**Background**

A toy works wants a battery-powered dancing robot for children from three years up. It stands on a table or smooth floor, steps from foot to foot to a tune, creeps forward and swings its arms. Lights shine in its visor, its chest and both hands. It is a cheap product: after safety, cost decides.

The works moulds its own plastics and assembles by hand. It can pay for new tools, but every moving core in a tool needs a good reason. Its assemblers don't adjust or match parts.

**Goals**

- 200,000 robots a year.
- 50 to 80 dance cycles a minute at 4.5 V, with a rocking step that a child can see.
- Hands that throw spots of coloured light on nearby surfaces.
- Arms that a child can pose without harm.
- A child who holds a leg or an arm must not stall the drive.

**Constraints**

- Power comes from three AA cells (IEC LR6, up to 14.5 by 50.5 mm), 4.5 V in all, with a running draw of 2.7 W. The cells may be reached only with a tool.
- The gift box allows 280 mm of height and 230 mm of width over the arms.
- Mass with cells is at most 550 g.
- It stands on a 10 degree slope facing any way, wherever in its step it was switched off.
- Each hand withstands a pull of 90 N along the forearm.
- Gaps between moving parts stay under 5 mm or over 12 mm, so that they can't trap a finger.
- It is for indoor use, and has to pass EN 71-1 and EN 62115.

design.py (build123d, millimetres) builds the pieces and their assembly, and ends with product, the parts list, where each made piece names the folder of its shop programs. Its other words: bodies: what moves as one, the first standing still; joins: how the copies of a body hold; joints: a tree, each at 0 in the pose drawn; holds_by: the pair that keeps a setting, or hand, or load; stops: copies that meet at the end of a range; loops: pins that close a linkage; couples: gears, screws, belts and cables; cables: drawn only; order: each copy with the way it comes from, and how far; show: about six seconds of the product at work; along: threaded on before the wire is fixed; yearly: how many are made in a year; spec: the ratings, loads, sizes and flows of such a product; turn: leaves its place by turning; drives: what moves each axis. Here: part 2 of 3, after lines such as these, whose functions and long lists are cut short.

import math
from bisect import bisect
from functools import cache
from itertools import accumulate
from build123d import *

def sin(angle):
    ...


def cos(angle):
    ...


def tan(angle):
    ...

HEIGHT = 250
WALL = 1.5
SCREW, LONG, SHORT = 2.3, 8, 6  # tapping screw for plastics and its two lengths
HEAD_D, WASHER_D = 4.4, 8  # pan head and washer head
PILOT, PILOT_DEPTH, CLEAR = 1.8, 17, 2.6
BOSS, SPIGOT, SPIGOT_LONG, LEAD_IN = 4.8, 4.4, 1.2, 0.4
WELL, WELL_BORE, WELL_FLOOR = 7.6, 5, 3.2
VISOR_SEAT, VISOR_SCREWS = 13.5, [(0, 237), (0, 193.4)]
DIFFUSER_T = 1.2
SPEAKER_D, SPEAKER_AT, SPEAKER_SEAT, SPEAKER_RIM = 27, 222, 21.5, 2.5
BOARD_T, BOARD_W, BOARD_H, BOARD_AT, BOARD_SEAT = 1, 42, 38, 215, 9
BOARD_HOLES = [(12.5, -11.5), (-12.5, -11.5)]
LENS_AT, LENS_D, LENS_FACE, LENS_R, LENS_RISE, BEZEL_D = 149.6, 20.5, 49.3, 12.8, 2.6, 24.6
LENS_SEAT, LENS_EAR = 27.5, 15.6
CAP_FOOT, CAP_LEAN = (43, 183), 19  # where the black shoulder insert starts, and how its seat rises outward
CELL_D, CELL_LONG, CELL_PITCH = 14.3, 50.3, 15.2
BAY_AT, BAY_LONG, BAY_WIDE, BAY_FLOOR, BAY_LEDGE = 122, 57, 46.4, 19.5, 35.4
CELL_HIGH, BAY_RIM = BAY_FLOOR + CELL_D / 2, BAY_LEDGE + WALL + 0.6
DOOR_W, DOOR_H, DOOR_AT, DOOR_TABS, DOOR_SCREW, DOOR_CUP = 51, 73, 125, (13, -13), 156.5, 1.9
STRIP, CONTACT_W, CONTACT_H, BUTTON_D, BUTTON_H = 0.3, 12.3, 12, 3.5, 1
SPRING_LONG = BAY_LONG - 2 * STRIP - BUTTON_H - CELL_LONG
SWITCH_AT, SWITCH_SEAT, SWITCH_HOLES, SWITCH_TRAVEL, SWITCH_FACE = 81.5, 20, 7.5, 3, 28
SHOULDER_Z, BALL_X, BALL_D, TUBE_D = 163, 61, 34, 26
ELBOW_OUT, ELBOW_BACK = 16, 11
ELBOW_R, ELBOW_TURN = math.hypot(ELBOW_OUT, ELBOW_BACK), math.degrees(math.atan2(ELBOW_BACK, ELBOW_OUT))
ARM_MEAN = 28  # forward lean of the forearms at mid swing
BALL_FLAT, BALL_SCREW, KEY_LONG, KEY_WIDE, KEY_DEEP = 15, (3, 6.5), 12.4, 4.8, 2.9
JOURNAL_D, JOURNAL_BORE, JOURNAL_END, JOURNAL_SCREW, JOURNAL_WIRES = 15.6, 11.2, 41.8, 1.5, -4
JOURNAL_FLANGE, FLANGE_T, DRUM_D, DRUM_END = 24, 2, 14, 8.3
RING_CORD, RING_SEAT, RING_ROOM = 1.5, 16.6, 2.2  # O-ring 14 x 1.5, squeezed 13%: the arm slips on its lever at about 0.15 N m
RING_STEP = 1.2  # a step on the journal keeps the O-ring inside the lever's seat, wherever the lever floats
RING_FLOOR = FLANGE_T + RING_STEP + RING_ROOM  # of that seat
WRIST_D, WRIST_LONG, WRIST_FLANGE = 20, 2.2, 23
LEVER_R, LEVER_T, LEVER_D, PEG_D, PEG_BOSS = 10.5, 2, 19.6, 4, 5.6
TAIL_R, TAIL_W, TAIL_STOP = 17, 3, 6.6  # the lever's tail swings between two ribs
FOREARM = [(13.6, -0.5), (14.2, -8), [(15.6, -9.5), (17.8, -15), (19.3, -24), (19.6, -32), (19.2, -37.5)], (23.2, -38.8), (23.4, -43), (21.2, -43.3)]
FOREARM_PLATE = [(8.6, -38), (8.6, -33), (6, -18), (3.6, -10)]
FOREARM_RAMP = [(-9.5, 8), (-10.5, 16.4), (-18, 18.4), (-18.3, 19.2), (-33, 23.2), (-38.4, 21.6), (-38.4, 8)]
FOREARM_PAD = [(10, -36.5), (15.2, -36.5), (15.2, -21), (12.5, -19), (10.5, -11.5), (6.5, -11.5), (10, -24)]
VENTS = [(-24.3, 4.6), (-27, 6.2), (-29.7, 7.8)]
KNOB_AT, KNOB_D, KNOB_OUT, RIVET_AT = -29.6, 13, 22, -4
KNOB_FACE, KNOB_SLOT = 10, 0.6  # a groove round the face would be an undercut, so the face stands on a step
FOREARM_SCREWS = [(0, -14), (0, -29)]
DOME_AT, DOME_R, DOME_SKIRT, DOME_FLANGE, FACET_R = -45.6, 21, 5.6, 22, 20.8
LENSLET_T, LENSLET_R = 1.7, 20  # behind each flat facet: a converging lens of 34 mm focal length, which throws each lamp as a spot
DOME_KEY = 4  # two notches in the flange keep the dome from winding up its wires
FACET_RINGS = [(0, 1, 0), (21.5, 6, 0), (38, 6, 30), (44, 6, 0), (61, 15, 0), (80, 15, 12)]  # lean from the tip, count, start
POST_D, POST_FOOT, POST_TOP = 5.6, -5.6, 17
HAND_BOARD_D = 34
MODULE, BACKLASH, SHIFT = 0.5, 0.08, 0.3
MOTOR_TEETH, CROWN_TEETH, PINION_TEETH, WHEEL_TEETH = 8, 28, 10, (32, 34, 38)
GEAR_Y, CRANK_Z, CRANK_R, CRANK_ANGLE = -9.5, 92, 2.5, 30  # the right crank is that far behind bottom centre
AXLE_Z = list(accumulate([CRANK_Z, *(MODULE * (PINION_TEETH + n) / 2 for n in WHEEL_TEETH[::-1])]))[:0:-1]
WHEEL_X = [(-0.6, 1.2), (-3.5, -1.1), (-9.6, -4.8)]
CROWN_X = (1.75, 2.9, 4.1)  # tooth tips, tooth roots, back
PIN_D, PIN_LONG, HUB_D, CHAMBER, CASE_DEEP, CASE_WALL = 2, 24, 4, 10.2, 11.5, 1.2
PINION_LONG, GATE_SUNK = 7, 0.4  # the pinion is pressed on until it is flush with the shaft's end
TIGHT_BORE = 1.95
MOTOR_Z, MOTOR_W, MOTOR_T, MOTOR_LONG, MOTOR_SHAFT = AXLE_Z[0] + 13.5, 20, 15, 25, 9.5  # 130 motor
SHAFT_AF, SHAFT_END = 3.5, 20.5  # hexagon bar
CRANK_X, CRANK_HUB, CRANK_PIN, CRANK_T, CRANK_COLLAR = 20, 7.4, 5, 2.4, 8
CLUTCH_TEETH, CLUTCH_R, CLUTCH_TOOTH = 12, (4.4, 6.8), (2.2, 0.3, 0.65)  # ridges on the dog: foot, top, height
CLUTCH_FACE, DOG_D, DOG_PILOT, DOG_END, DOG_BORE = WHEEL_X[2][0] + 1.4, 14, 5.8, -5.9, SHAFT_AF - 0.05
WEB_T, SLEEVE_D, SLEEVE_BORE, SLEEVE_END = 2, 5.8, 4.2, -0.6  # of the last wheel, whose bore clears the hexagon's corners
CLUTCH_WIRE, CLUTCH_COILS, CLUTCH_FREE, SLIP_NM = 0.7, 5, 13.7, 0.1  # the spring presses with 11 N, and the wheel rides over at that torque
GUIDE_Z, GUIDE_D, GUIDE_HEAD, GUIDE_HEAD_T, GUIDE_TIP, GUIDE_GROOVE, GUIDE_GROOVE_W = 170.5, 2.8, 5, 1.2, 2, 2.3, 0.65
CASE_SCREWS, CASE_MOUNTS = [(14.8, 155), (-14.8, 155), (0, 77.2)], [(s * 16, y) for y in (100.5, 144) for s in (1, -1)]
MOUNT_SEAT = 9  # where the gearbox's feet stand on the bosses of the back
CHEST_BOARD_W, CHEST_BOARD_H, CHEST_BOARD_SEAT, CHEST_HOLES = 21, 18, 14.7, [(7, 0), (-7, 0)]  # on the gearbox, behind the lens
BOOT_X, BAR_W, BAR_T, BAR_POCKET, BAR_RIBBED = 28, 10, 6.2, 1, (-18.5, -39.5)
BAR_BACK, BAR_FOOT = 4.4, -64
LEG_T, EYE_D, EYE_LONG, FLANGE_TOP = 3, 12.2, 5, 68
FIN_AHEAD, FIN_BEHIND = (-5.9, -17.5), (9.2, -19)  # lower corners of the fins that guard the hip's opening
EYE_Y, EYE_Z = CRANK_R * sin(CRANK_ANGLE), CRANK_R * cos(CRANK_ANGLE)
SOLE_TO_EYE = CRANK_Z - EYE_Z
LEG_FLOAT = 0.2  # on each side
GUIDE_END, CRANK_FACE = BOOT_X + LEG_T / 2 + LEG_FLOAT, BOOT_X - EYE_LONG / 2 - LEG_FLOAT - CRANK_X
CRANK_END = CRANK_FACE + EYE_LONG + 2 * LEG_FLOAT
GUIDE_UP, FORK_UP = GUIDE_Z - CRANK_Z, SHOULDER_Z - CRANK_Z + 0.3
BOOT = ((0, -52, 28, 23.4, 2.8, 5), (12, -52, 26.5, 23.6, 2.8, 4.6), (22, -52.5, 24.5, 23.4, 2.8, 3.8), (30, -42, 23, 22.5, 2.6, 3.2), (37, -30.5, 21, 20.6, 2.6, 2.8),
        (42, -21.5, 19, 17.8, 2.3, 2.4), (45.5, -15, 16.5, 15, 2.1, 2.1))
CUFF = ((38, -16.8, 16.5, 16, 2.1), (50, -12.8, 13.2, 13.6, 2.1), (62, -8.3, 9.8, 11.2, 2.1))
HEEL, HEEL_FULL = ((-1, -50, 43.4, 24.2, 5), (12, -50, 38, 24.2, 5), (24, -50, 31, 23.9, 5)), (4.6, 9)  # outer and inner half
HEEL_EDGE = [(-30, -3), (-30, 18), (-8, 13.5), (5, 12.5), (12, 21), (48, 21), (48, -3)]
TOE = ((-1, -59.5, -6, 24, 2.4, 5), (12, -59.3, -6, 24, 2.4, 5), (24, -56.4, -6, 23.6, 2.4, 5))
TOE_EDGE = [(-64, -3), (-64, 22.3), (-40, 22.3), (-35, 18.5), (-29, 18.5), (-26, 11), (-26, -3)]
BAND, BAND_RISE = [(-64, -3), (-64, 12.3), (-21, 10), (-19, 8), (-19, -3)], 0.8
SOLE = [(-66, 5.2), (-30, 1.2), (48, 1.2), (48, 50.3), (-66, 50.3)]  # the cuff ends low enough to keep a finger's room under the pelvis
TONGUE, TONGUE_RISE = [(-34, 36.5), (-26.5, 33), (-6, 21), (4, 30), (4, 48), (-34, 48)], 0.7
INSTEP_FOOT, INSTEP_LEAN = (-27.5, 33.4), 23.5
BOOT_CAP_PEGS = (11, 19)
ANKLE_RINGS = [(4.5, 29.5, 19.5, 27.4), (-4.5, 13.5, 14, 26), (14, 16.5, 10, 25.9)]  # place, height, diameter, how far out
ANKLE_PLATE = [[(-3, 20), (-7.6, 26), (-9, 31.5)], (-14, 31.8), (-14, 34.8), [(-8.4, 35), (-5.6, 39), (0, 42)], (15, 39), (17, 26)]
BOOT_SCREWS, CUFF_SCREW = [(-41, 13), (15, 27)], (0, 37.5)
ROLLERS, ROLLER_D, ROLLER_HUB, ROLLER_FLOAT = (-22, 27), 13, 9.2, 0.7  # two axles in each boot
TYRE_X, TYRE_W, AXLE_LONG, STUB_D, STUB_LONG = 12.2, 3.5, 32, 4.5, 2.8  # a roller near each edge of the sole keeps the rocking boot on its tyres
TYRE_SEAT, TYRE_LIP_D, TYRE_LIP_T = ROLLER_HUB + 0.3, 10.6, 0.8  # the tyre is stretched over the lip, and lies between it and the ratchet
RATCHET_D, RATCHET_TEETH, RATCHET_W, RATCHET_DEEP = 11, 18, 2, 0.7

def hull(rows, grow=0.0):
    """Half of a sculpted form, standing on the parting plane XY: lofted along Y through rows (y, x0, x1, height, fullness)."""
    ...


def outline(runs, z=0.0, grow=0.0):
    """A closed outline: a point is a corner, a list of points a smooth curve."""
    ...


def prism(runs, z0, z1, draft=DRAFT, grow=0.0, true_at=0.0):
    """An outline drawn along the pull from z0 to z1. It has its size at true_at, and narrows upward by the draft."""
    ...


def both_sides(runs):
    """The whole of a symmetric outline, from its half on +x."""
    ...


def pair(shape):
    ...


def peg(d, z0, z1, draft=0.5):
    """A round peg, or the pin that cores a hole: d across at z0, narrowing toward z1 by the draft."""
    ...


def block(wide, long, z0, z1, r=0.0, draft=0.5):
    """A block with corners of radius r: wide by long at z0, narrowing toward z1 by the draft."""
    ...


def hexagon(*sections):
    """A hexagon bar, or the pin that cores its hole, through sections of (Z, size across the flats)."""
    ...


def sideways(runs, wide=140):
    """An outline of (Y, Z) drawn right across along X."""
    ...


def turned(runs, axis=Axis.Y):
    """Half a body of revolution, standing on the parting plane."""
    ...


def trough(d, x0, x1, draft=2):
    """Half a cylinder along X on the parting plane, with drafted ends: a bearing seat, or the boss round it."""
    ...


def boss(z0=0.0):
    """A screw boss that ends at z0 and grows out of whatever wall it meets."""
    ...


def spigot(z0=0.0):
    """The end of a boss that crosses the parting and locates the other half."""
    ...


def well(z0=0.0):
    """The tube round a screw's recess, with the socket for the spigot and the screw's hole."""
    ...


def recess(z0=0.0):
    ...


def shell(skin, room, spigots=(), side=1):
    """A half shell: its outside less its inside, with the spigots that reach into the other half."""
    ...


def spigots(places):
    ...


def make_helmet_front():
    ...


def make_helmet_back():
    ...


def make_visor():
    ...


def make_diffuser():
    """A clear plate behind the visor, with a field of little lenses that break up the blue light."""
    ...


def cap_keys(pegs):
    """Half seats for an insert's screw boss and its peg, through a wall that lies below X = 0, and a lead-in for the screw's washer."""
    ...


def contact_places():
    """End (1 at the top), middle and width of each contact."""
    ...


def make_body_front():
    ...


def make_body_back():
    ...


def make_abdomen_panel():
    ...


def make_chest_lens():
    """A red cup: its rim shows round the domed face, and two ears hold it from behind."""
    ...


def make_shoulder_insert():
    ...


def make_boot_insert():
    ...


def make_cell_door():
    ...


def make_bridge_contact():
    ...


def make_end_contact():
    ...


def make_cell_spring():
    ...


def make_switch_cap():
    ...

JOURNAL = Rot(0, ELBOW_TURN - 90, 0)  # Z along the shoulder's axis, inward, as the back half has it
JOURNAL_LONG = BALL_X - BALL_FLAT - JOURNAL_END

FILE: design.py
def ball_and_elbow(inset):
    r, tube, wrist = BALL_D / 2 - inset, TUBE_D / 2 - inset, WRIST_D / 2 - 0.03 - inset
    with BuildPart() as part:
        add(Rot(0, 0, -40) * Solid.revolve(Face(Wire([Edge.make_three_point_arc((-r, 0), (0, r), (r, 0)), Edge.make_line((r, 0), (-r, 0))])), 180, Axis.X))
        end = Plane.XZ.offset(ELBOW_R - inset) * Wire([Edge.make_three_point_arc((ELBOW_R - tube, 0), (ELBOW_R, tube), (ELBOW_R + tube, 0)), Edge.make_line((ELBOW_R + tube, 0), (ELBOW_R - tube, 0))])
        add(Solid.revolve(Face(Pos(0, -inset) * end), 88, Axis((0, -ELBOW_R, 0), (0, 0, 1))))
        foot = -WRIST_LONG - 1.8
        if inset:
            add(Pos(ELBOW_R, -ELBOW_R) * turned([(0, foot - 0.8), (wrist, foot - 0.3), (wrist, 2), (0, 2.5)]))
            add(Pos(ELBOW_R, -ELBOW_R) * turned([(wrist + 0.01, -1), (20, -1), (20, WALL), (wrist + 0.01, WALL - 0.2)]), mode=Mode.SUBTRACT)
        else:
            add(Pos(ELBOW_R, -ELBOW_R) * turned([(0, foot - 0.4), (WRIST_FLANGE / 2, foot + 0.2), (WRIST_FLANGE / 2, -WRIST_LONG - 0.1), (wrist, -WRIST_LONG), (wrist, -0.1), (tube, 0), (0, 0)]))
    return part.part


def key_window():
    """Takes the journal's key, in the flat at the ball's inner pole."""
    return JOURNAL * block(KEY_WIDE + 0.15, KEY_LONG + 0.15, BALL_FLAT - KEY_DEEP - 0.3, BALL_FLAT + 0.3, draft=0)


def wrist_key(grow, long):
    """A lug on the wrist, and the notch for it that keeps the forearm from turning."""
    r = WRIST_D / 2
    return Rot(0, 0, 90) * sideways([(-2.9 - grow, r - 0.9), (2.9 + grow, r - 0.9), (1.1 + grow, r + 1.3 + grow), (-1.1 - grow, r + 1.3 + grow)], long)


@cache
def upper_arm_skin(back):
    with BuildPart() as part:
        add(ball_and_elbow(0))
        if back:
            add([JOURNAL * peg(BALL_D, BALL_FLAT, BALL_D, 0), key_window(), Pos(*BALL_SCREW) * recess()], mode=Mode.SUBTRACT)
        else:
            add(Pos(ELBOW_R, -ELBOW_R - WRIST_LONG / 2) * Rot(0, -ELBOW_TURN, 0) * wrist_key(0, WRIST_LONG + 0.6))
    return part.part


@cache
def upper_arm_room(back):
    with BuildPart() as part:
        add(ball_and_elbow(WALL))
        add(Pos(*BALL_SCREW) * (well() if back else boss()), mode=Mode.SUBTRACT)
        if back:
            add(JOURNAL * peg(BALL_D, BALL_FLAT - KEY_DEEP, BALL_D, 0), mode=Mode.SUBTRACT)
            thinning = Pos(0, 0, -2.2) * Solid.make_sphere(BALL_D / 2 - WALL + 0.7)
            add(JOURNAL * (peg(BALL_D, 2.5, BALL_FLAT - KEY_DEEP + 0.5, 0) - thinning), mode=Mode.SUBTRACT)  # the wall thickens toward the flat
            middle = -(BALL_FLAT - KEY_DEEP / 2) * cos(ELBOW_TURN)  # the core forms the window's upper half
            add(key_window() & Pos(middle + 5.5, 0) * block(12, 18, 0, 16, draft=3))
    return part.part


def make_upper_arm(back, side):
    return shell(upper_arm_skin(back), upper_arm_room(back), [] if back else spigots([BALL_SCREW]), side)


def make_upper_arm_front_left():
    return make_upper_arm(False, 1)


def make_upper_arm_front_right():
    return make_upper_arm(False, -1)


def make_upper_arm_back_left():
    return make_upper_arm(True, -1)


def make_upper_arm_back_right():
    return make_upper_arm(True, 1)


def make_shoulder_journal():
    """Keyed and screwed to the ball. Its flange is trapped in the body, and its drum carries the O-ring and the lever."""
    with BuildPart() as part:
        add([peg(JOURNAL_FLANGE, 0, FLANGE_T, 0), peg(RING_SEAT - 0.3, FLANGE_T, FLANGE_T + RING_STEP, 0), peg(DRUM_D, FLANGE_T, DRUM_END, 0)])
        chamfer(part.edges().sort_by(Axis.Z)[-1], LEAD_IN)
        add(peg(JOURNAL_D + 0.04, 0, -JOURNAL_LONG))
        add(block(KEY_WIDE, KEY_LONG, -JOURNAL_LONG, 0.2 - JOURNAL_LONG - KEY_DEEP, draft=1))
        chamfer(part.edges().group_by(Axis.Z)[0], LEAD_IN)
        add(peg(JOURNAL_BORE, DRUM_END, 1 - JOURNAL_LONG) - Pos(0, JOURNAL_SCREW + 1.8) * block(BOSS, BOSS + 3.6, 0, -JOURNAL_LONG, BOSS / 2 - 0.1, -0.5), mode=Mode.SUBTRACT)
        with Locations((0, JOURNAL_SCREW)):
            Cylinder(PILOT / 2, 20, mode=Mode.SUBTRACT)
        with Locations((0, JOURNAL_WIRES)):  # way for the hand's wires
            add(peg(2.6, 0, -2 * JOURNAL_LONG, 0), mode=Mode.SUBTRACT)
    return part.part


def make_arm_lever():
    """A ring that grips the journal's drum through the O-ring, with the peg that the leg bar rocks and a tail that meets the stops."""
    face, step = FLANGE_T + 0.1, FLANGE_T + RING_ROOM
    neck, tip = JOURNAL_END - GUIDE_END - LEG_FLOAT, JOURNAL_END - BOOT_X + LEG_T / 2 + 1
    with BuildPart() as part:
        with BuildSketch(Plane.XY.offset(step)):
            Circle(LEVER_D / 2)
            with Locations((LEVER_R, 0)):
                Circle(PEG_BOSS / 2 + 0.2)
            make_hull()
            Rectangle(TAIL_R, TAIL_W, align=(Align.MIN, Align.CENTER))
        extrude(amount=LEVER_T)
        add([peg(LEVER_D - 0.1, step, face), peg(DRUM_D + 4, step + LEVER_T, DRUM_END - 0.2)])
        with Locations((LEVER_R, 0)):
            add([peg(PEG_BOSS, step + LEVER_T, neck), peg(PEG_D, neck, tip)])
        chamfer(part.edges().sort_by(Axis.Z)[-1], LEAD_IN)
        add([peg(DRUM_D + 0.2, RING_FLOOR, DRUM_END, -0.5), peg(RING_SEAT, face, RING_FLOOR, 0), peg(RING_SEAT + 0.7, face, face + 0.35, 45)], mode=Mode.SUBTRACT)
    return part.part


def forearm_form(runs):
    first, last = runs[0], runs[-1]
    return turned([(0, first[1] + 0.8), *runs, (0, last[1] - 1.2)])


def forearm_swell(grow):
    return forearm_form([(13, -8.5), [(r + grow, y) for r, y in FOREARM[2]], (13, -38.2)])


@cache
def forearm_skin(back):
    with BuildPart() as part:
        add(forearm_form([(WRIST_D / 2, -0.1), *FOREARM]) & Pos(0, -30.1) * block(60, 60.1, 0, 30, draft=0.5))
        add(prism(both_sides(FOREARM_PLATE), 8, 24, draft=16, true_at=21) & sideways(FOREARM_RAMP))
        add(pair(forearm_swell(0.6) & prism(FOREARM_PAD, 0, 24, draft=1, true_at=12)))
        add(pair(Pos(0, KNOB_AT) * turned([(14, 0), (KNOB_OUT + 0.15, 0), (KNOB_OUT, KNOB_FACE / 2), (KNOB_OUT - 0.4, KNOB_FACE / 2 + 0.1), (KNOB_OUT - 0.45, KNOB_D / 2 - 0.6),
                                           (KNOB_OUT - 1, KNOB_D / 2), (14, KNOB_D / 2 + 0.2)], Axis.X)))
        add(pair(Pos(0, RIVET_AT) * turned([(12.5, 0), [(15, 0), (14.7, 1.3), (13.9, 2.1)], (12.5, 2.1)], Axis.X)))
        add(Pos(0, RIVET_AT) * (peg(4.4, 12, 14.2, 3) + peg(4.1, 14.2, 15, 55)))
        if back:
            with Locations(*FOREARM_SCREWS):
                add(recess(), mode=Mode.SUBTRACT)
        else:
            (y0, z0), (y1, z1) = FOREARM_RAMP[3:5]
            for y, long in VENTS:
                add(Pos(0, y) * block(long, 1.3, z0 + (z1 - z0) * (y - y0) / (y1 - y0) - 0.6, 26, 0.55, -2), mode=Mode.SUBTRACT)
    return part.part


@cache
def forearm_room(back):
    groove = DOME_AT + DOME_SKIRT
    with BuildPart() as part:
        add(forearm_form([(WRIST_D / 2, 0.1), (WRIST_D / 2, -WRIST_LONG + 0.2), (12, -WRIST_LONG + 0.1), (12.6, -8.7), [(r - WALL, y - 0.3) for r, y in FOREARM[2]], (17.6, groove + 0.35),
                          (DOME_FLANGE + 0.15, groove + 0.1), (DOME_FLANGE + 0.15, groove - 1.7), (DOME_R + 0.25, groove - 1.8), (DOME_R + 0.25, -43.6)]))
        add(prism(both_sides(FOREARM_PLATE), 8, 22, draft=16, grow=-WALL, true_at=21) & sideways([(y, z - 1.9) for y, z in FOREARM_RAMP]) & Pos(0, -27) * block(30, 21, 0, 30, draft=3))
        add(Pos(0, KNOB_AT) * trough(KNOB_D - 2 * WALL, WALL - KNOB_OUT, KNOB_OUT - WALL))
        add(pair(Pos(KNOB_OUT + 0.4, KNOB_AT) * block(1.2, KNOB_FACE - 0.6, 0, KNOB_SLOT / 2, draft=10)))
        add(Pos(0, groove - 0.8) * block(DOME_KEY - 0.3, 3, DOME_R + 0.35, DOME_R + 3, draft=-2), mode=Mode.SUBTRACT)
        if not back:
            add(Pos(0, -WRIST_LONG / 2) * wrist_key(0.06, WRIST_LONG + 0.6))
        with Locations(*FOREARM_SCREWS):
            add(well() if back else boss(), mode=Mode.SUBTRACT)
    return part.part


def make_forearm_front():
    return shell(forearm_skin(False), forearm_room(False), spigots(FOREARM_SCREWS))


def make_forearm_back():
    return shell(forearm_skin(True), forearm_room(True))


def facet_ways():
    return [Vector(sin(lean) * cos(start + 360 * k / count), sin(lean) * sin(start + 360 * k / count), cos(lean)) for lean, count, start in FACET_RINGS for k in range(count)]


@cache
def dome_skin():
    with BuildPart() as part:
        add(peg(2 * DOME_R + 0.2, -DOME_SKIRT, DOME_R + 1, 1))
        for way in facet_ways():
            split(bisect_by=Plane(way * FACET_R, z_dir=way), keep=Keep.BOTTOM)
        notches = [Pos(0, k * (DOME_R + 1.15)) * block(DOME_KEY, 2, -DOME_SKIRT, 0, draft=0) for k in (1, -1)]
        add(peg(2 * DOME_FLANGE, -DOME_SKIRT, 1.5 - DOME_SKIRT, 0).cut(*notches))
        add(peg(WELL_BORE, POST_TOP + 1.5, 22, -2), mode=Mode.SUBTRACT)
    return part.part


@cache
def dome_room():
    with BuildPart() as part:
        with BuildSketch(Plane.XZ):
            with BuildLine():
                ball = CenterArc((0, 0), FACET_R - 0.8, 8, 82)
                Polyline(ball @ 1, (0, -DOME_SKIRT), (FACET_R - 0.9, -DOME_SKIRT), ball @ 0)
            make_face()
        revolve(axis=Axis.Z)
        for way in facet_ways():
            with Locations(Plane(way * (FACET_R - LENSLET_T + LENSLET_R), x_dir=way, z_dir=way.cross(Vector(1, 2, 0)))):
                Sphere(LENSLET_R, mode=Mode.SUBTRACT)
        add(peg(WELL, POST_TOP - 1, 22, -2) - peg(POST_D + 0.2, POST_TOP - 1, POST_TOP) - peg(CLEAR, POST_TOP, POST_TOP + 1.8, 0), mode=Mode.SUBTRACT)
    return part.part


def make_dome():
    return shell(dome_skin(), dome_room())


def make_lamp_post():
    """Carries the hand's board inside the dome; a screw goes into each end."""
    long = POST_TOP - POST_FOOT
    with BuildPart() as part:
        add(peg(POST_D + 0.4, 0, long))
        add([peg(PILOT, 0, 10), peg(PILOT, long, long - 10)], mode=Mode.SUBTRACT)
    return part.part


# ---------------------------------------------------------------- legs
def make_leg_bar():
    """An H-section on the crank pin, the same for both legs. Its slot rides on the guide pin, its fork rocks the arm, and its ribbed end carries the boot."""
    w, front, cuff = BAR_W / 2, -BAR_T / 2, CUFF_SCREW[1] - SOLE_TO_EYE
    jaw, peg_at = PEG_D / 2 + 0.1, LEVER_R - GEAR_Y - EYE_Y
    throat, reach, mouth, side = peg_at + 1.5, peg_at + 5.8, 5.6, 5
    with BuildPart() as part:
        with BuildSketch():
            Polygon((-side, 0), (side, 0), (side, FORK_UP - 14), (12, FORK_UP - mouth), (throat, FORK_UP - mouth), (reach, FORK_UP - mouth - 1.2), (reach, FORK_UP + mouth + 1.2),
                    (throat, FORK_UP + mouth), (9, FORK_UP + mouth), (3, GUIDE_UP + 7), (-6.5, GUIDE_UP + 7), (-6.5, FLANGE_TOP), (-side, FORK_UP - 14), align=None)
            Polygon((FIN_AHEAD[0], 0), FIN_AHEAD, (0, FIN_AHEAD[1]), (0, FIN_BEHIND[1]), FIN_BEHIND, (FIN_BEHIND[0], -9), (side, 0), align=None)
            with Locations((-EYE_Y, GUIDE_UP)):
                SlotCenterToCenter(2 * CRANK_R + 1, GUIDE_D + 0.2, rotation=90, mode=Mode.SUBTRACT)
            with Locations((peg_at + 3, FORK_UP)):
                SlotCenterToCenter(2 * 4.2, 2 * jaw, mode=Mode.SUBTRACT)
            with Locations((0, FORK_UP)):  # a funnel that finds the peg anywhere between the lever's stops
                Polygon((throat, -jaw), (reach, -mouth), (reach, mouth), (throat, jaw), align=None, mode=Mode.SUBTRACT)
        extrude(amount=LEG_T / 2)
        flanges = sideways([(0, 0), (FLANGE_TOP, 0), (FLANGE_TOP, LEG_T / 2 - 0.1), (FLANGE_TOP - 6, 2.8), (12, w), (0, w)])
        bevelled = [(side - 0.02, 0), (side - 0.05, 3.4), (side - 1.3, w + 0.2), (0.07 - side, w + 0.2), (0.02 - side, 0)]  # clears the ledge at the waist
        add([peg(EYE_D, 0, w), Rot(0, 0, 90) * sideways(bevelled, 2 * FLANGE_TOP + 2) & flanges])
        add(Pos((front + BAR_BACK) / 2, 0) * block(BAR_BACK - front + 0.05, -2 * BAR_FOOT, 0, w, draft=0.6) & Pos(0, BAR_FOOT) * block(30, -2 * BAR_FOOT, 0, w, draft=0))
        add(Pos(0, cuff) * peg(8.6, 0, w))
        add(Pos(0, 36) * block(2 * side - 4.4, 60, 0.8, w + 1, 2, -1), mode=Mode.SUBTRACT)
        with Locations((0.6, cuff + 7.4), (0.6, cuff - 7.2)):  # cored inside the boot
            add(block(3.8, 6, 0.8, w + 1, 1, -1), mode=Mode.SUBTRACT)
        add(Pos(0.6, -11.5) * block(2.2, 10.4, LEG_T / 2, w + 1, 1, -1), mode=Mode.SUBTRACT)  # and in the hip
        add([peg(CRANK_PIN + 0.15, 0, w, -0.5), peg(CRANK_COLLAR + 0.5, EYE_LONG / 2, w, -1), Pos(0, cuff) * peg(BOSS + 0.2, 0, w, -0.5)], mode=Mode.SUBTRACT)
        mirror(about=Plane.XY)
        add([*leg_pockets(), leg_channel()], mode=Mode.SUBTRACT)
    return part.part


def leg_pockets():
    """Three-cornered pockets in the bar's front face, which leave a slanting rib."""
    (top, foot), w = BAR_RIBBED, BAR_W / 2 - 1.3
    corners = [[(w, top), (1.4 - w, top), (w, foot + 1.8)], [(-w, foot), (w - 1.4, foot), (-w, top - 1.8)]]
    return [Rot(0, -90, 0) * prism(runs, BAR_T / 2 - BAR_POCKET, BAR_T, draft=-5) for runs in corners]


def leg_channel():
    """Cores the bar from behind, between the fin and the boot."""
    top, foot = FIN_BEHIND[1] - 1.2, BAR_RIBBED[1] - 1.5
    return Pos(0, (top + foot) / 2) * Rot(0, 90, 0) * block(1.8, top - foot, BAR_BACK - 3.6, BAR_BACK + 1, 0.8, -1)


def sole(grow=0.0):
    return prism(SOLE, 0, 34, draft=0.6, grow=grow)


def on_instep(along, up=0.0):
    return INSTEP_FOOT[0] - along * cos(INSTEP_LEAN) - up * sin(INSTEP_LEAN), INSTEP_FOOT[1] - along * sin(INSTEP_LEAN) + up * cos(INSTEP_LEAN)


def instep(grow=0.0):
    return prism([on_instep(0), on_instep(0, 16), on_instep(36, 16), on_instep(36)], 0, 30, draft=-0.6, grow=grow)


def heel(inner, grow=0.0):
    return hull(tuple((*row, HEEL_FULL[inner]) for row in HEEL), grow) & prism(HEEL_EDGE, 0, 30, draft=1, grow=grow)


def ankle_ring(d, out):
    """A stepped ring with a sunk face."""
    return peg(d, 16, out - 1.3, 2) + (peg(0.78 * d, out - 1.3, out, 8) - peg(0.6 * d, out, out - 0.8, 8))


@cache
def boot_skin(inner):
    with BuildPart() as part:
        add(hull(BOOT))
        add(hull(BOOT, TONGUE_RISE) & prism(TONGUE, 0, 30, draft=1))
        add(instep(), mode=Mode.SUBTRACT)
        add(hull(CUFF, 0.3))
        add(heel(inner))
        add(hull(TOE) & prism(TOE_EDGE, 0, 30, draft=1))
        add(hull(TOE, BAND_RISE) & prism(BAND, 0, 30, draft=1))
        if inner:
            with Locations(*BOOT_SCREWS):
                add(recess(), mode=Mode.SUBTRACT)
            add(Pos(*CUFF_SCREW) * recess(BAR_W / 2), mode=Mode.SUBTRACT)
        else:
            add(hull(BOOT, 2.1) & prism(ANKLE_PLATE, 0, 30, draft=4, true_at=20))
            for x, y, d, out in ANKLE_RINGS:
                add(Pos(x, y) * ankle_ring(d, out))
        add(sole(), mode=Mode.INTERSECT)
    return part.part

def roller_seat():
    """A boss with the slot in which the roller's stub floats, and the edge whose near-radial underside catches the ratchet."""
    rim, face = TYRE_X + TYRE_W + 0.4, TYRE_X + TYRE_W + RATCHET_W + 0.3
    slot = block(STUB_D + 0.25 + ROLLER_FLOAT, STUB_D + 0.25, face, face + STUB_LONG + 0.1, STUB_D / 2, 0.55)
    edge = -RATCHET_D / 2 - 0.25
    return [Pos(-ROLLER_FLOAT / 2, 0) * (block(STUB_D + 3.2 + ROLLER_FLOAT, STUB_D + 3.2, face, 30, 3.3, -0.6) - slot),
            prism([(edge, 0.1), (edge - 1.3, 1.4), (edge - 3, 1.4), (edge - 3, -6), (edge - 1.3, -6), (edge - 1.3, -0.65), (edge, -0.35)], rim, 30, draft=-0.6, true_at=rim + 1)]


@cache
def boot_room(inner):
    bar = BAR_W / 2
    with BuildPart() as part:
        add(hull(BOOT, -WALL + 0.1))
        add(instep(WALL), mode=Mode.SUBTRACT)
        add(hull(CUFF, 0.3 - WALL))
        add(hull(BOOT, TONGUE_RISE - WALL) & prism(TONGUE, 0, 30, draft=1, grow=-WALL) - instep(WALL))
        add(hull(TOE, -WALL + 0.3) & prism(TOE_EDGE, 0, 30, draft=1, grow=-WALL))
        add(hull(TOE, BAND_RISE - WALL + 0.1) & prism(BAND, 0, 30, draft=1, grow=-WALL))
        add(heel(inner, -WALL + 0.2))
        if not inner:
            add(Pos(*ANKLE_RINGS[0][:2]) * peg(ANKLE_RINGS[0][2] - 3, 10, ANKLE_RINGS[0][3] - 2.8, 2))
        add(sole(-WALL), mode=Mode.INTERSECT)
        add(prism([(-BAR_T / 2 - 0.1, 47), (-BAR_T / 2 - 0.1, 51.4), (BAR_BACK + 0.05, 51.4), (BAR_BACK + 0.05, 47)], 0, bar + 0.1, draft=3, true_at=4.5))
        for key in cap_keys(BOOT_CAP_PEGS):
            add(Pos(*INSTEP_FOOT) * Rot(0, 0, 90 + INSTEP_LEAN) * key)
        add(Pos(0, 28) * (block(18, 1, 0, 30, draft=-0.6) - Pos((BAR_BACK - BAR_T / 2) / 2, 0) * block(BAR_BACK + BAR_T / 2 + 0.3, 4, 0, bar + 0.1)), mode=Mode.SUBTRACT)  # steadies the bar's end
        for x in ROLLERS:
            add(Pos(x - ROLLER_FLOAT / 2, 2.1) * block(ROLLER_D + 1.4, 4.8, 0, TYRE_X + TYRE_W + RATCHET_W + 0.2, draft=2.5))
            add([Pos(x, ROLLER_D / 2) * solid for solid in roller_seat()], mode=Mode.SUBTRACT)
        with Locations(*BOOT_SCREWS):
            add(well() if inner else boss(), mode=Mode.SUBTRACT)
        add(Pos(*CUFF_SCREW) * (well(bar) if inner else boss()), mode=Mode.SUBTRACT)
    return part.part


def make_boot(inner, side):
    through_bar = Pos(*CUFF_SCREW) * (peg(BOSS, 0, -BAR_W / 2) + Pos(0, 0, -BAR_W / 2) * spigot() - peg(PILOT, 0, -BAR_W / 2, -0.5))
    return shell(boot_skin(inner), boot_room(inner), [] if inner else [*spigots(BOOT_SCREWS), through_bar], side)


def make_boot_outer_left():
    return make_boot(False, 1)


def make_boot_outer_right():
    return make_boot(False, -1)


def make_boot_inner_left():
    return make_boot(True, -1)


def make_boot_inner_right():
    return make_boot(True, 1)


def make_roller():
    """A lipped seat for the tyre, a toothed rim that catches when the foot pushes back, and a stub. Two are pressed on an axle, to the floor of their bores."""
    step, tip, root = 360 / RATCHET_TEETH, RATCHET_D / 2, RATCHET_D / 2 - RATCHET_DEEP
    nose, face = -2.5, TYRE_W + RATCHET_W
    with BuildPart() as part:
        with BuildSketch(Plane.XY.offset(TYRE_W)):
            Polygon(*((r * cos(k * step + a), r * sin(k * step + a)) for k in range(RATCHET_TEETH) for r, a in ((tip, -2.5), (tip, 2.5), (root, 4.5), (root, step - 4.5))), align=None)
        extrude(amount=RATCHET_W)
        add([peg(TYRE_SEAT, TYRE_W, 0, 0), peg(TYRE_LIP_D, 0, -TYRE_LIP_T, 0), peg(STUB_D, face, face + STUB_LONG, 0)])
        chamfer([part.edges().sort_by(Axis.Z)[k] for k in (0, -1)], 0.3)
        add(peg(ROLLER_HUB - 2, -TYRE_LIP_T, TYRE_W + 0.5, 1), mode=Mode.SUBTRACT)
        add(peg(STUB_D, TYRE_W + 0.5, nose))
        add([peg(TIGHT_BORE, nose, AXLE_LONG / 2 - TYRE_X, 0), peg(TIGHT_BORE + 0.6, nose, nose + 0.3, 45), peg(1.6, face + STUB_LONG, face - 0.4)], mode=Mode.SUBTRACT)
    return part.part


def make_tyre():
    return make_ring(ROLLER_D, ROLLER_HUB, TYRE_W)


# ---------------------------------------------------------------- drive
def teeth(count, shift, first):
    """Involute teeth of 20 degrees; one stands at the angle first."""
    pitch = MODULE * count / 2
    base, root, tip = pitch * cos(20), pitch + MODULE * (shift - 1.25), pitch + MODULE * (shift + 1 - math.copysign(0.05, shift))
    involute = lambda r: math.degrees(math.tan(a := math.acos(min(base / r, 1))) - a)
    wide = lambda r: math.degrees((MODULE * (math.pi / 2 + 2 * shift * tan(20)) - BACKLASH) / 2 / pitch) + involute(pitch) - involute(r)
    at = lambda r, a: (r * cos(a), r * sin(a))
    with BuildSketch() as sketch:
        with BuildLine():
            for k in range(count):
                mid, radii = first + 360 * k / count, (root, (max(root, base) + tip) / 2, tip)
                for way in (-1, 1):
                    ThreePointArc(*(at(r, mid + way * wide(r)) for r in radii))
                Line(at(tip, mid - wide(tip)), at(tip, mid + wide(tip)))
                Line(at(root, mid + wide(root)), at(root, mid + 360 / count - wide(root)))
        make_face()
    return sketch.sketch


def gear(count, shift, first, z0, z1):
    with BuildPart() as part:
        with BuildSketch(Plane.XY.offset(z0)):
            add(teeth(count, shift, first))
        extrude(amount=z1 - z0)
    return part.part


def hub(d, z0, z1):
    """From both faces of a gear out to the gearbox's walls."""
    return [peg(d, z0, 0.1 - CHAMBER, 1.2), peg(d, z1, CHAMBER - 0.1, 0.7)]


def gate_notch():
    """Across a hub's end, so that the stubs of the pin gates stay clear of the gearbox's wall."""
    return block(8, 1.4, CHAMBER - 0.1 - GATE_SUNK, CHAMBER, draft=-5)


def running_bore(z0, z1):
    """Runs on its pin from z0 to z1, under the teeth, and widens from there to both ends."""
    d = PIN_D + 0.16
    return [peg(d, z0, z1, 0), peg(d, z0, -CHAMBER, -0.6), peg(d, z1, CHAMBER, -0.6)]


def make_motor_pinion():
    with BuildPart() as part:
        add(gear(MOTOR_TEETH, SHIFT, 0, 0, PINION_LONG))
        add([peg(TIGHT_BORE, 0, PINION_LONG, 0), peg(TIGHT_BORE + 0.5, 0, 0.4, 32)], mode=Mode.SUBTRACT)
    return part.part


def crown_tooth():
    tips, roots, _ = CROWN_X
    sections = [Plane.YZ.offset(r) * outline([(-top, tips), (top, tips), (foot, roots), (-foot, roots)]) for r, top, foot in ((6.6, 0.13, 0.42), (7.8, 0.1, 0.62))]
    return Solid.make_loft(sections, ruled=True)


def make_crown_gear():
    tips, roots, back = CROWN_X
    with BuildPart() as part:
        add([peg(MODULE * CROWN_TEETH + 2, roots, back, 0), *hub(HUB_D, WHEEL_X[0][0] - 0.3, back)])
        with PolarLocations(0, CROWN_TEETH, 90 + 180 / CROWN_TEETH):
            add(crown_tooth())
        add([gear(PINION_TEETH, SHIFT, 0, WHEEL_X[0][0] - 0.3, tips - 0.1), peg(6.8, roots, tips - 0.1, 5)])
        add(running_bore(-2, back + 2), mode=Mode.SUBTRACT)
    return part.part


def make_step_gear(stage):
    with BuildPart() as part:
        add(gear(WHEEL_TEETH[stage], -SHIFT, 90, *WHEEL_X[stage]))
        add(gear(PINION_TEETH, SHIFT, 0, WHEEL_X[stage + 1][0] - 0.1, WHEEL_X[stage][0]))
        add(hub(HUB_D, WHEEL_X[stage + 1][0] - 0.1, WHEEL_X[stage][1]))
        add([*running_bore(*((-4, 1.5), (-9.5, -1.5))[stage]), gate_notch()], mode=Mode.SUBTRACT)
    return part.part


def make_second_gear():
    return make_step_gear(0)


def make_third_gear():
    return make_step_gear(1)


def clutch_ridges(more=0.0):
    """Radial ridges with flanks of 35 degrees. Made longer by more at each end, and higher by a quarter of it, they are the wheel's grooves."""
    (foot, top, high), (inner, outer) = CLUTCH_TOOTH, CLUTCH_R
    top -= (foot - top) * 0.25 * more / high
    high += 0.25 * more
    ridge = Pos((inner + outer) / 2, 0, CLUTCH_FACE) * sideways([(-foot / 2, 0), (foot / 2, 0), (top / 2, high), (-top / 2, high)], outer - inner + 2 * more)
    return [Rot(0, 0, 360 * k / CLUTCH_TEETH) * ridge for k in range(CLUTCH_TEETH)]


def make_crank_gear():
    """Turns and slides on the dog's pilot. When a leg is held, it rides over the dog's ridges against its spring, so the motor never stalls."""
    face, rim = CLUTCH_FACE + 0.1, WHEEL_X[2][1]
    with BuildPart() as part:
        add(gear(WHEEL_TEETH[2], -SHIFT, 90, *WHEEL_X[2]))
        add([peg(DOG_D + 0.6, face, -CHAMBER, -1), peg(DOG_D + 0.6, face + WEB_T, 0, -1), *clutch_ridges(0.3)], mode=Mode.SUBTRACT)
        add([peg(DOG_PILOT + 2.2, face + WEB_T, rim, 1), peg(SLEEVE_D + 0.1, rim, SLEEVE_END)])
        add([peg(DOG_PILOT + 0.12, face, DOG_END + 0.1, 0), peg(SLEEVE_BORE, face, SLEEVE_END, 0)], mode=Mode.SUBTRACT)
        mirror(about=Plane.XY, mode=Mode.REPLACE)
    return part.part


def make_clutch_dog():
    """The clutch's fixed half. It is pressed on the hexagon, pilot first, and the right crank pushes it home."""
    back = WHEEL_X[2][0]
    with BuildPart() as part:
        add([peg(DOG_D, back, CLUTCH_FACE, 0), peg(CRANK_HUB - 0.2, back, -CHAMBER), peg(DOG_PILOT, CLUTCH_FACE, DOG_END, 0)])
        chamfer(part.edges().sort_by(Axis.Z)[-1], 0.2)
        add(clutch_ridges())
        add(hexagon((-CHAMBER, DOG_BORE), (CLUTCH_FACE, DOG_BORE), (DOG_END, SHAFT_AF + 0.1)), mode=Mode.SUBTRACT)
    return part.part


def make_clutch_spring():
    return make_ring(SLEEVE_D, SLEEVE_D - 2 * CLUTCH_WIRE, CHAMBER - SLEEVE_END)


def make_crankshaft():
    return hexagon((-SHAFT_END, SHAFT_AF), (SHAFT_END, SHAFT_AF))


def make_crank():
    """Its hub is the crankshaft's journal. The hexagon clocks it, and it is pressed on to the floor of its bore."""
    with BuildPart() as part:
        add([peg(CRANK_HUB, 0, CHAMBER - CRANK_X, 0.6), peg(2 * CRANK_R + CRANK_COLLAR + 0.4, 0, CRANK_T, 1)])
        with Locations((CRANK_R, 0)):
            add([peg(CRANK_COLLAR, CRANK_T, CRANK_FACE, 1), peg(CRANK_PIN + 0.05, CRANK_FACE, CRANK_END, 0.6)])
            chamfer(part.edges().sort_by(Axis.Z)[-1], 0.3)
            add(peg(PILOT, CRANK_END, CRANK_T, 0), mode=Mode.SUBTRACT)
        mouth, floor = CHAMBER - CRANK_X, SHAFT_END - CRANK_X
        add(hexagon((mouth, SHAFT_AF + 0.7), (mouth + 0.3, SHAFT_AF + 0.1), (floor - 2.8, SHAFT_AF - 0.08), (floor, SHAFT_AF - 0.08)), mode=Mode.SUBTRACT)
    return part.part


def make_guide_pin():
    """Headed at one end; the other has the groove for a DIN 6799 2.3 clip."""
    with BuildPart() as part:
        add([peg(GUIDE_D, GUIDE_END, -GUIDE_END - GUIDE_TIP, 0), peg(GUIDE_HEAD, GUIDE_END, GUIDE_END + GUIDE_HEAD_T, 0)])
        ends = part.edges().filter_by(GeomType.CIRCLE).sort_by(Axis.Z)
        chamfer([ends[0], ends[-1]], 0.3)
        with Locations((0, 0, -GUIDE_END - GUIDE_GROOVE_W)):
            add(make_ring(GUIDE_HEAD, GUIDE_GROOVE, GUIDE_GROOVE_W), mode=Mode.SUBTRACT)
    return part.part


MOTOR_TOP = MOTOR_Z + MOTOR_LONG


@cache
def gearbox_skin(back):
    side, foot, bearing = CHAMBER + CASE_WALL + 0.1, MOUNT_SEAT - GEAR_Y, BOOT_X - LEG_T / 2 - LEG_FLOAT
    with BuildPart() as part:
        add(prism(both_sides([(side, 70), (side, GUIDE_Z - 1)]), 0, CASE_DEEP, draft=0.5))
        add(sideways([[(CRANK_Z - CASE_DEEP * (cos(a) - 0.02 * sin(2 * a)), (CASE_DEEP + 0.3) * sin(a)) for a in range(0, 91, 15)], (GUIDE_Z, CASE_DEEP + 0.3), (GUIDE_Z, 0)]), mode=Mode.INTERSECT)
        add([Pos(0, z) * trough(4.4, -PIN_LONG / 2 - 1.3, PIN_LONG / 2 + 1.3) for z in AXLE_Z])
        add(Pos(0, CRANK_Z) * trough(CRANK_HUB + 2.8, 0.25 - CRANK_X, CRANK_X - 0.25))
        add(Pos(0, GUIDE_Z) * trough(GUIDE_D + 3.2, -bearing, bearing))
        for x, y in CASE_SCREWS:
            add(Pos(x, y) * (peg(BOSS + 0.6, 0, 6.5, 1) if back else peg(WELL - 0.6, 0, WELL_FLOOR)))
            add(Pos(0.8 * x, y + 2.6 * (x == 0)) * block(4, 3.4, 0, 2.8))
        if back:  # four hollow feet, each tied to the side wall over its whole depth and to its neighbour by a rib
            for x, y in CASE_MOUNTS[::2]:
                add([Pos(0, y) * block(2 * x, 4, 0, CASE_DEEP - 0.2), Pos(0, y) * block(2 * x, 1.2, 0, foot - WELL_FLOOR)])
            with Locations(*CASE_MOUNTS):
                add(peg(WELL + 0.3, 0, foot, 1))
                add(peg(SPIGOT + 0.3, foot, foot - SPIGOT_LONG - 0.1), mode=Mode.SUBTRACT)
        else:
            with Locations(*((x, LENS_AT + y) for x, y in CHEST_HOLES)):
                add(peg(BOSS + 0.2, CASE_DEEP - 0.5, CHEST_BOARD_SEAT))
                add(peg(PILOT, CHEST_BOARD_SEAT, CASE_DEEP - 2, 0), mode=Mode.SUBTRACT)
    return part.part


@cache
def gearbox_room(back):
    deep, floor = CASE_DEEP - CASE_WALL, MOUNT_SEAT - GEAR_Y - WELL_FLOOR
    with BuildPart() as part:
        add(prism(both_sides([(CHAMBER + 0.08, 70), (CHAMBER + 0.08, MOTOR_Z - WALL)]), 0, deep, draft=0.5))
        add(sideways([[(CRANK_Z - (deep + 0.1) * (cos(a) - 0.01 * sin(2 * a)), (deep + 0.2) * sin(a)) for a in range(0, 91, 15)], (GUIDE_Z, deep + 0.2), (GUIDE_Z, 0)]), mode=Mode.INTERSECT)
        add(Pos(0, MOTOR_Z + MOTOR_LONG / 2) * block(MOTOR_W + 0.2, MOTOR_LONG + 0.25, 0, deep))
        with Locations((0, MOTOR_Z + 5), (0, MOTOR_TOP - 5)):  # ribs on the motor's flats
            add(block(30, 1.1, MOTOR_T / 2 + 0.05, 14, draft=-1), mode=Mode.SUBTRACT)
        add(turned([(0, MOTOR_Z - 3), (3.05, MOTOR_Z - 2.8), (3.05, MOTOR_TOP), (5.1, MOTOR_TOP), (5.1, MOTOR_TOP + 2.2), (0, MOTOR_TOP + 2.4)]))
        with Locations((0, MOTOR_TOP + 1.6)):
            add(block(MOTOR_W - 0.8, 4.2, 0, deep))
        add([Pos(0, z) * trough(PIN_D + 0.04, -PIN_LONG / 2 - 0.2, PIN_LONG / 2 + 0.2) for z in AXLE_Z])
        add(Pos(0, CRANK_Z) * trough(CRANK_HUB + 0.15, -CRANK_X, CRANK_X, 3))
        add(Pos(0, GUIDE_Z) * trough(GUIDE_D + 0.1, -BOOT_X, BOOT_X, 3))
        with Locations(*CASE_SCREWS):
            add([peg(PILOT, 0, 7)] if back else [peg(SPIGOT + 0.3, 0, SPIGOT_LONG), peg(CLEAR, 0, WELL_FLOOR + 0.3, 0)])
        if back:
            add(Pos(0, MOTOR_TOP + 1.2) * block(2 * CHAMBER + 4, 1.5, 0, 2, draft=3))  # notches in which the motor's leads are laid
            add(Pos(0, MOTOR_Z + MOTOR_LONG / 2 + 0.5) * block(MOTOR_W - 3, 10, 0, CASE_DEEP + 0.3, 2, 3))  # lets the motor's heat out
            with Locations(*CASE_MOUNTS):
                add([peg(WELL_BORE + 0.3, 0, floor, 1), peg(CLEAR, floor, floor + WELL_FLOOR - SPIGOT_LONG + 0.2, 0)])
    return part.part


def make_gearbox_front():
    return shell(gearbox_skin(False), gearbox_room(False))


def make_gearbox_back():
    return shell(gearbox_skin(True), gearbox_room(True), spigots(CASE_SCREWS))


# Each lead ends in a keyed plug, and each duty has a series of its own: name, pitch, the socket's length, width and height, and the height with the plug in.
SERIES = {"Supply": ("JST XH, 3 A", 2.5, 7.4, 5.75, 7, 9.8), "Motor": ("JST PH, 2 A", 2, 5.9, 4.5, 6, 8), "Lamp": ("JST ZH, 1 A", 1.5, 4.5, 3.5, 4.5, 6),
          "Speaker": ("Molex PicoBlade, 1 A", 1.25, 4.25, 3.2, 4.2, 5.7)}
SOCKETS = {"supply": ("Supply", -4.4, -14.2, 0), "motor": ("Motor", 3.8, -14.2, 0), "speaker": ("Speaker", 0, 15.6, 0),
           "chest": ("Lamp", 17.8, -6, 90), "right": ("Lamp", -17.8, -5, 270), "left": ("Lamp", 17.8, 0, 90)}  # series, place on the main board, turn
HAND_PADS, CHEST_PADS, PAD_PITCH = (12.5, 0), (0, 5.5), 3.6


def make_main_board():
    with BuildPart() as part:
        with BuildSketch():
            RectangleRounded(BOARD_W, BOARD_H, 3)
            with Locations(*BOARD_HOLES):
                Circle(CLEAR / 2, mode=Mode.SUBTRACT)
        extrude(amount=BOARD_T)
    return part.part


def make_hand_board():
    with BuildPart() as part:
        with BuildSketch():
            Circle(HAND_BOARD_D / 2)
            Circle(CLEAR / 2, mode=Mode.SUBTRACT)
        extrude(amount=BOARD_T)
    return part.part


def make_chest_board():
    with BuildPart() as part:
        with BuildSketch():
            RectangleRounded(CHEST_BOARD_W, CHEST_BOARD_H, 3)
            with Locations(*CHEST_HOLES):
                Circle(CLEAR / 2, mode=Mode.SUBTRACT)
        extrude(amount=BOARD_T)
    return part.part


# ---------------------------------------------------------------- bought parts
def make_screw(long, washer=False):
    """Tapping screw for plastics, with a cross recess."""
    with BuildPart() as part:
        with BuildSketch(Plane.XZ):
            brim = [(WASHER_D / 2, 0), (WASHER_D / 2, 0.6), (HEAD_D / 2, 0.6)] if washer else [(HEAD_D / 2, 0)]
            Polygon((0, -long), (0.25, -long), (SCREW / 2, 1.8 - long), (SCREW / 2, 0), *brim, (HEAD_D / 2, 1.1), (1.45, 1.9), (0, 1.9), align=None)
        revolve(axis=Axis.Z)
        with Locations((0, 0, 1.9)):
            Box(2.2, 0.5, 2, mode=Mode.SUBTRACT)
            Box(0.5, 2.2, 2, mode=Mode.SUBTRACT)
    return part.part


def make_ring(outside, bore, thick):
    with BuildPart() as part:
        with BuildSketch():
            Circle(outside / 2)
            Circle(bore / 2, mode=Mode.SUBTRACT)
        extrude(amount=thick)
    return part.part


def make_clip():
    """DIN 6799 2.3."""
    with BuildPart() as part:
        add(make_ring(6, GUIDE_GROOVE, 0.6))
        with Locations((3, 0)):
            Box(6, 1.94, 2, mode=Mode.SUBTRACT)
    return part.part


def make_o_ring():
    with BuildPart() as part:
        Torus((DRUM_D + RING_CORD) / 2, RING_CORD / 2)
    return part.part


def make_plug(series, less=0.0):
    """The housing of a two-way plug, with the rib that keys it; its socket's wall is 0.6 thick."""
    _, _, long, wide, high, mated = SERIES[series]
    with BuildPart() as part:
        add([block(long - 1.2 - less, wide - 1.2 - less, 1, high, draft=0), block(long - 0.4, wide - 1.2, high, mated, draft=0)])
        with Locations((0, wide / 2 - 0.4)):
            add(block(1, 0.8, 2, high, draft=0))
    return part.part


def make_socket(series):
    _, _, long, wide, high, _ = SERIES[series]
    with BuildPart() as part:
        add(block(long, wide, 0, high, draft=0))
        add(make_plug(series, 0.05), mode=Mode.SUBTRACT)
    return part.part


def make_pin(long):
    """ISO 2338."""
    with BuildPart() as part:
        Cylinder(PIN_D / 2, long, align=(Align.CENTER, Align.CENTER, Align.MIN))
        chamfer(part.edges().filter_by(GeomType.CIRCLE), 0.2)
    return part.part


def make_cell():
    """AA, IEC LR6."""
    r = CELL_D / 2
    with BuildPart() as part:
        with BuildSketch(Plane.XZ):
            Polygon((0, 0), (r - 0.2, 0), (r, 0.3), (r, CELL_LONG - 1.7), (r - 0.4, CELL_LONG - 1.2), (2.55, CELL_LONG - 1.2), (2.55, CELL_LONG), (0, CELL_LONG), align=None)
        revolve(axis=Axis.Z)
    return part.part


def make_motor():
    """130 size: can, bearing bosses and the two solder tags."""
    with BuildPart() as part:
        with BuildSketch():
            Circle(MOTOR_W / 2)
            Rectangle(MOTOR_W, MOTOR_T, mode=Mode.INTERSECT)
        extrude(amount=-MOTOR_LONG)
        add([peg(6, 0, 1.6, 0), peg(10, -MOTOR_LONG, -MOTOR_LONG - 2, 0)])
        with Locations((7.4, -4, -MOTOR_LONG - 1), (-7.4, -4, -MOTOR_LONG - 1)):
            Box(1.8, 0.3, 2)
        add(peg(PIN_D + 0.1, 2, -20, 0), mode=Mode.SUBTRACT)
    return part.part


def make_motor_shaft():
    with BuildPart() as part:
        add(peg(PIN_D, MOTOR_SHAFT, -20, 0))
    return part.part


def make_speaker():
    with BuildPart() as part:
        add([peg(SPEAKER_D, 0, -SPEAKER_RIM, 0), peg(14, -SPEAKER_RIM, -5, 0)])
        add(peg(SPEAKER_D - 3, 0, -1.2, 70), mode=Mode.SUBTRACT)
        with Locations((0, 10.5, -SPEAKER_RIM - 0.3)):  # solder pads
            Box(8, 3, 0.6)
    return part.part


def make_switch():
    """Slide switch with a screw plate: its case, without the slider."""
    with BuildPart() as part:
        Box(2 * SWITCH_HOLES + 5, 5.6, 0.5, align=(Align.CENTER, Align.CENTER, Align.MAX))
        Box(10, 5.6, 5.5, align=(Align.CENTER, Align.CENTER, Align.MAX))
        with Locations((0, 0, -5.5)):
            with GridLocations(3, 1, 3, 1):
                Box(0.4, 1.6, 3, align=(Align.CENTER, Align.CENTER, Align.MAX))
        Box(3 + SWITCH_TRAVEL, 2.7, 6, mode=Mode.SUBTRACT)
        with Locations((SWITCH_HOLES, 0), (-SWITCH_HOLES, 0)):
            Cylinder(CLEAR / 2, 2, mode=Mode.SUBTRACT)
    return part.part


def make_switch_slider():
    with BuildPart() as part:
        with Locations((0, 0, -2.9)):
            Box(3, 2.5, 2.9 + SWITCH_FACE - WALL - 1.5 + 3 - SWITCH_SEAT, align=(Align.CENTER, Align.CENTER, Align.MIN))
    return part.part


# ---------------------------------------------------------------- pose and places
FRONT, BACK = Plane.XZ.location, Plane((0, 0, 0), (-1, 0, 0), (0, 1, 0)).location
TO_LEFT, TO_RIGHT = Plane.YZ.location, Plane((0, 0, 0), (0, -1, 0), (-1, 0, 0)).location
OVER = Rot(180, 0, 0)
ROBOT = Plane((HEIGHT / 2, 0, BAY_RIM), (0, 1, 0), (-1, 0, 0)).location
BODY_FRONT, BODY_BACK = ROBOT * FRONT, ROBOT * BACK
SIDES = RIGHT, LEFT = -1, 1
SIDE_NAME = {RIGHT: "right", LEFT: "left"}


def stride(side, crank=0):
    """Crank eye (y, z), the leg's forward swing and the arm lever's rise, with the crankshaft turned on by crank degrees."""
    y, z = GEAR_Y - side * CRANK_R * sin(CRANK_ANGLE + crank), CRANK_Z + side * CRANK_R * cos(CRANK_ANGLE + crank)
    swing = math.degrees(math.atan2(GEAR_Y - y, GUIDE_Z - z) + math.asin(EYE_Y / math.hypot(GEAR_Y - y, GUIDE_Z - z)))
    rise = math.degrees(math.asin((FORK_UP + y * sin(swing) - (SHOULDER_Z - z) * cos(swing)) / LEVER_R)) - swing
    return y, z, swing, rise


def outward(side):
    return TO_LEFT if side > 0 else TO_RIGHT


def facing(origin, y_dir, z_dir):
    return Plane(origin, Vector(y_dir).cross(Vector(z_dir)), z_dir).location


LEG = {s: ROBOT * Pos(0, *stride(s)[:2]) * Rot(-stride(s)[2], 0, 0) for s in SIDES}
FOOT = {s: LEG[s] * Pos(s * BOOT_X, 0, -SOLE_TO_EYE) for s in SIDES}
BOOT_INSERT = {s: FOOT[s] * facing((0, *INSTEP_FOOT), (0, -cos(INSTEP_LEAN), -sin(INSTEP_LEAN)), (0, -sin(INSTEP_LEAN), cos(INSTEP_LEAN))) for s in SIDES}
ROLLER_AXLE = [(s, FOOT[s] * Pos(0, y, ROLLER_D / 2)) for s in SIDES for y in ROLLERS]
ROLLER = [place * outward(k) * Rot(0, 0, 180 / RATCHET_TEETH) * Pos(0, 0, TYRE_X) for _, place in ROLLER_AXLE for k in SIDES]
CRANK = {s: ROBOT * Plane((s * CRANK_X, GEAR_Y, CRANK_Z), (0, -s * EYE_Y, s * EYE_Z), (s, 0, 0)).location for s in SIDES}
ARM = {s: ROBOT * Pos(0, 0, SHOULDER_Z) * Rot(stride(s)[3] - ARM_MEAN, 0, 0) for s in SIDES}
BALL = {s: ARM[s] * Pos(s * BALL_X, 0, 0) * Rot(0, 0, s * ELBOW_TURN) for s in SIDES}
WRIST = {s: ARM[s] * Pos(s * (BALL_X + ELBOW_OUT), ELBOW_BACK, -ELBOW_R) for s in SIDES}
HAND = {s: WRIST[s] * Pos(0, 0, DOME_AT) * OVER for s in SIDES}
LEVER = {s: ROBOT * Plane((s * JOURNAL_END, 0, SHOULDER_Z), (0, cos(stride(s)[3]), sin(stride(s)[3])), (-s, 0, 0)).location for s in SIDES}
DRUM = {s: ARM[s] * facing((s * JOURNAL_END, 0, 0), (0, 0, 1), (-s, 0, 0)) for s in SIDES}
ARM_KEY = {s: ARM[s] * facing((s * (BALL_X - BALL_FLAT + KEY_DEEP), 0, 0), (0, 0, 1), (s, 0, 0)) for s in SIDES}
SHOULDER_INSERT = {s: ROBOT * facing((s * CAP_FOOT[0], 0, CAP_FOOT[1]), (s * cos(CAP_LEAN), 0, sin(CAP_LEAN)), (-s * sin(CAP_LEAN), 0, cos(CAP_LEAN))) for s in SIDES}
CASE = ROBOT * Pos(0, GEAR_Y, 0)
MOTOR = CASE * Pos(0, 0, MOTOR_Z) * OVER
MAIN_BOARD, CHEST_BOARD = BODY_FRONT * Pos(0, BOARD_AT, -BOARD_SEAT), CASE * FRONT * Pos(0, LENS_AT, CHEST_BOARD_SEAT)
SOCKET = {lead: MAIN_BOARD * Pos(x, y, BOARD_T) * Rot(0, 0, turn) for lead, (_, x, y, turn) in SOCKETS.items()}
LAMP_LEADS = [lead for lead in SOCKETS if SOCKETS[lead][0] == "Lamp"]
HEXAGON = CRANK[LEFT] * Pos(0, 0, -CRANK_X)
SWITCH = BODY_BACK * Pos(0, SWITCH_AT, SWITCH_SEAT)


def axle(z):
    return CASE * Pos(0, 0, z) * TO_LEFT


def bay_end(end, x):
    """On the top (1) or bottom end wall of the cell bay, facing the cells."""
    return BODY_BACK * facing((x, BAY_AT + end * BAY_LONG / 2, BAY_FLOOR), (0, 0, 1), (0, -end, 0))


CONTACTS = [bay_end(end, x) for end, x, _ in contact_places()]
CELL_FEET = [bay_end(end, k * CELL_PITCH) * Pos(0, CELL_D / 2, STRIP) for k, end in ((-1, 1), (0, -1), (1, 1))]

if __name__ == "__main__":
    long, short, washer = make_screw(LONG), make_screw(SHORT), make_screw(SHORT, True)
    pin, cell, spring, bridge, terminal = make_pin(PIN_LONG), make_cell(), make_cell_spring(), make_bridge_contact(), make_end_contact()
    shoulder_insert, boot_insert, crank, roller, tyre = make_shoulder_insert(), make_boot_insert(), make_crank(), make_roller(), make_tyre()
    forearm_front, forearm_back, dome, post, hand_board = make_forearm_front(), make_forearm_back(), make_dome(), make_lamp_post(), make_hand_board()
    leg_bar, journal, o_ring, lever, roller_axle = make_leg_bar(), make_shoulder_journal(), make_o_ring(), make_arm_lever(), make_pin(AXLE_LONG)
    lamp_socket, lamp_plug = make_socket("Lamp"), make_plug("Lamp")
    assembly = Compound(children=[
        BODY_BACK * make_body_back(),  # Body back-1
        BODY_FRONT * make_body_front(),  # Body front-1
        BODY_FRONT * make_abdomen_panel(),  # Abdomen panel-1
        BODY_FRONT * Pos(0, LENS_AT, LENS_SEAT) * make_chest_lens(),  # Chest lens-1
        CHEST_BOARD * make_chest_board(),  # Chest board-1
        *[SHOULDER_INSERT[s] * shoulder_insert for s in SIDES],  # Shoulder insert
        BODY_FRONT * make_helmet_front(),  # Helmet front-1
        BODY_BACK * make_helmet_back(),  # Helmet back-1
        BODY_FRONT * make_visor(),  # Visor-1
        BODY_FRONT * Pos(0, 0, VISOR_SEAT - DIFFUSER_T) * make_diffuser(),  # Diffuser-1
        MAIN_BOARD * make_main_board(),  # Main board-1
        SOCKET["supply"] * make_socket("Supply"),  # Supply socket-1
        SOCKET["supply"] * make_plug("Supply"),  # Supply plug-1
        SOCKET["motor"] * make_socket("Motor"),  # Motor socket-1
        SOCKET["motor"] * make_plug("Motor"),  # Motor plug-1
        SOCKET["speaker"] * make_socket("Speaker"),  # Speaker socket-1
        SOCKET["speaker"] * make_plug("Speaker"),  # Speaker plug-1
        *[SOCKET[lead] * lamp_socket for lead in LAMP_LEADS],  # Lamp socket
        *[SOCKET[lead] * lamp_plug for lead in LAMP_LEADS],  # Lamp plug
        BODY_BACK * Pos(0, SPEAKER_AT, SPEAKER_SEAT) * make_speaker(),  # Speaker-1
        BODY_BACK * Pos(0, DOOR_AT, BAY_LEDGE) * make_cell_door(),  # Cell door-1
        BODY_BACK * Pos(0, DOOR_SCREW, BAY_LEDGE - DOOR_CUP - 0.9) * make_ring(4.6, 1.8, 0.3),  # Screw retainer-1
        *[place * bridge for place in CONTACTS[0::2]],  # Bridge contact
        *[place * terminal for place in CONTACTS[1::2]],  # End contact
        *[place * spring for place in CELL_FEET],  # Cell spring
        *[place * Pos(0, 0, SPRING_LONG) * cell for place in CELL_FEET],  # Cell
        SWITCH * make_switch(),  # Switch-1
        SWITCH * Pos(SWITCH_TRAVEL / 2, 0, 0) * make_switch_slider(),  # Switch slider-1

        SWITCH * Pos(SWITCH_TRAVEL / 2, 0, SWITCH_FACE - WALL - 1.5 - SWITCH_SEAT) * make_switch_cap(),  # Switch cap-1
        CASE * BACK * make_gearbox_back(),  # Gearbox back-1
        CASE * FRONT * make_gearbox_front(),  # Gearbox front-1
        MOTOR * make_motor(),  # Motor-1
        MOTOR * make_motor_shaft(),  # Motor shaft-1
        MOTOR * Pos(0, 0, MOTOR_SHAFT - PINION_LONG) * make_motor_pinion(),  # Motor pinion-1
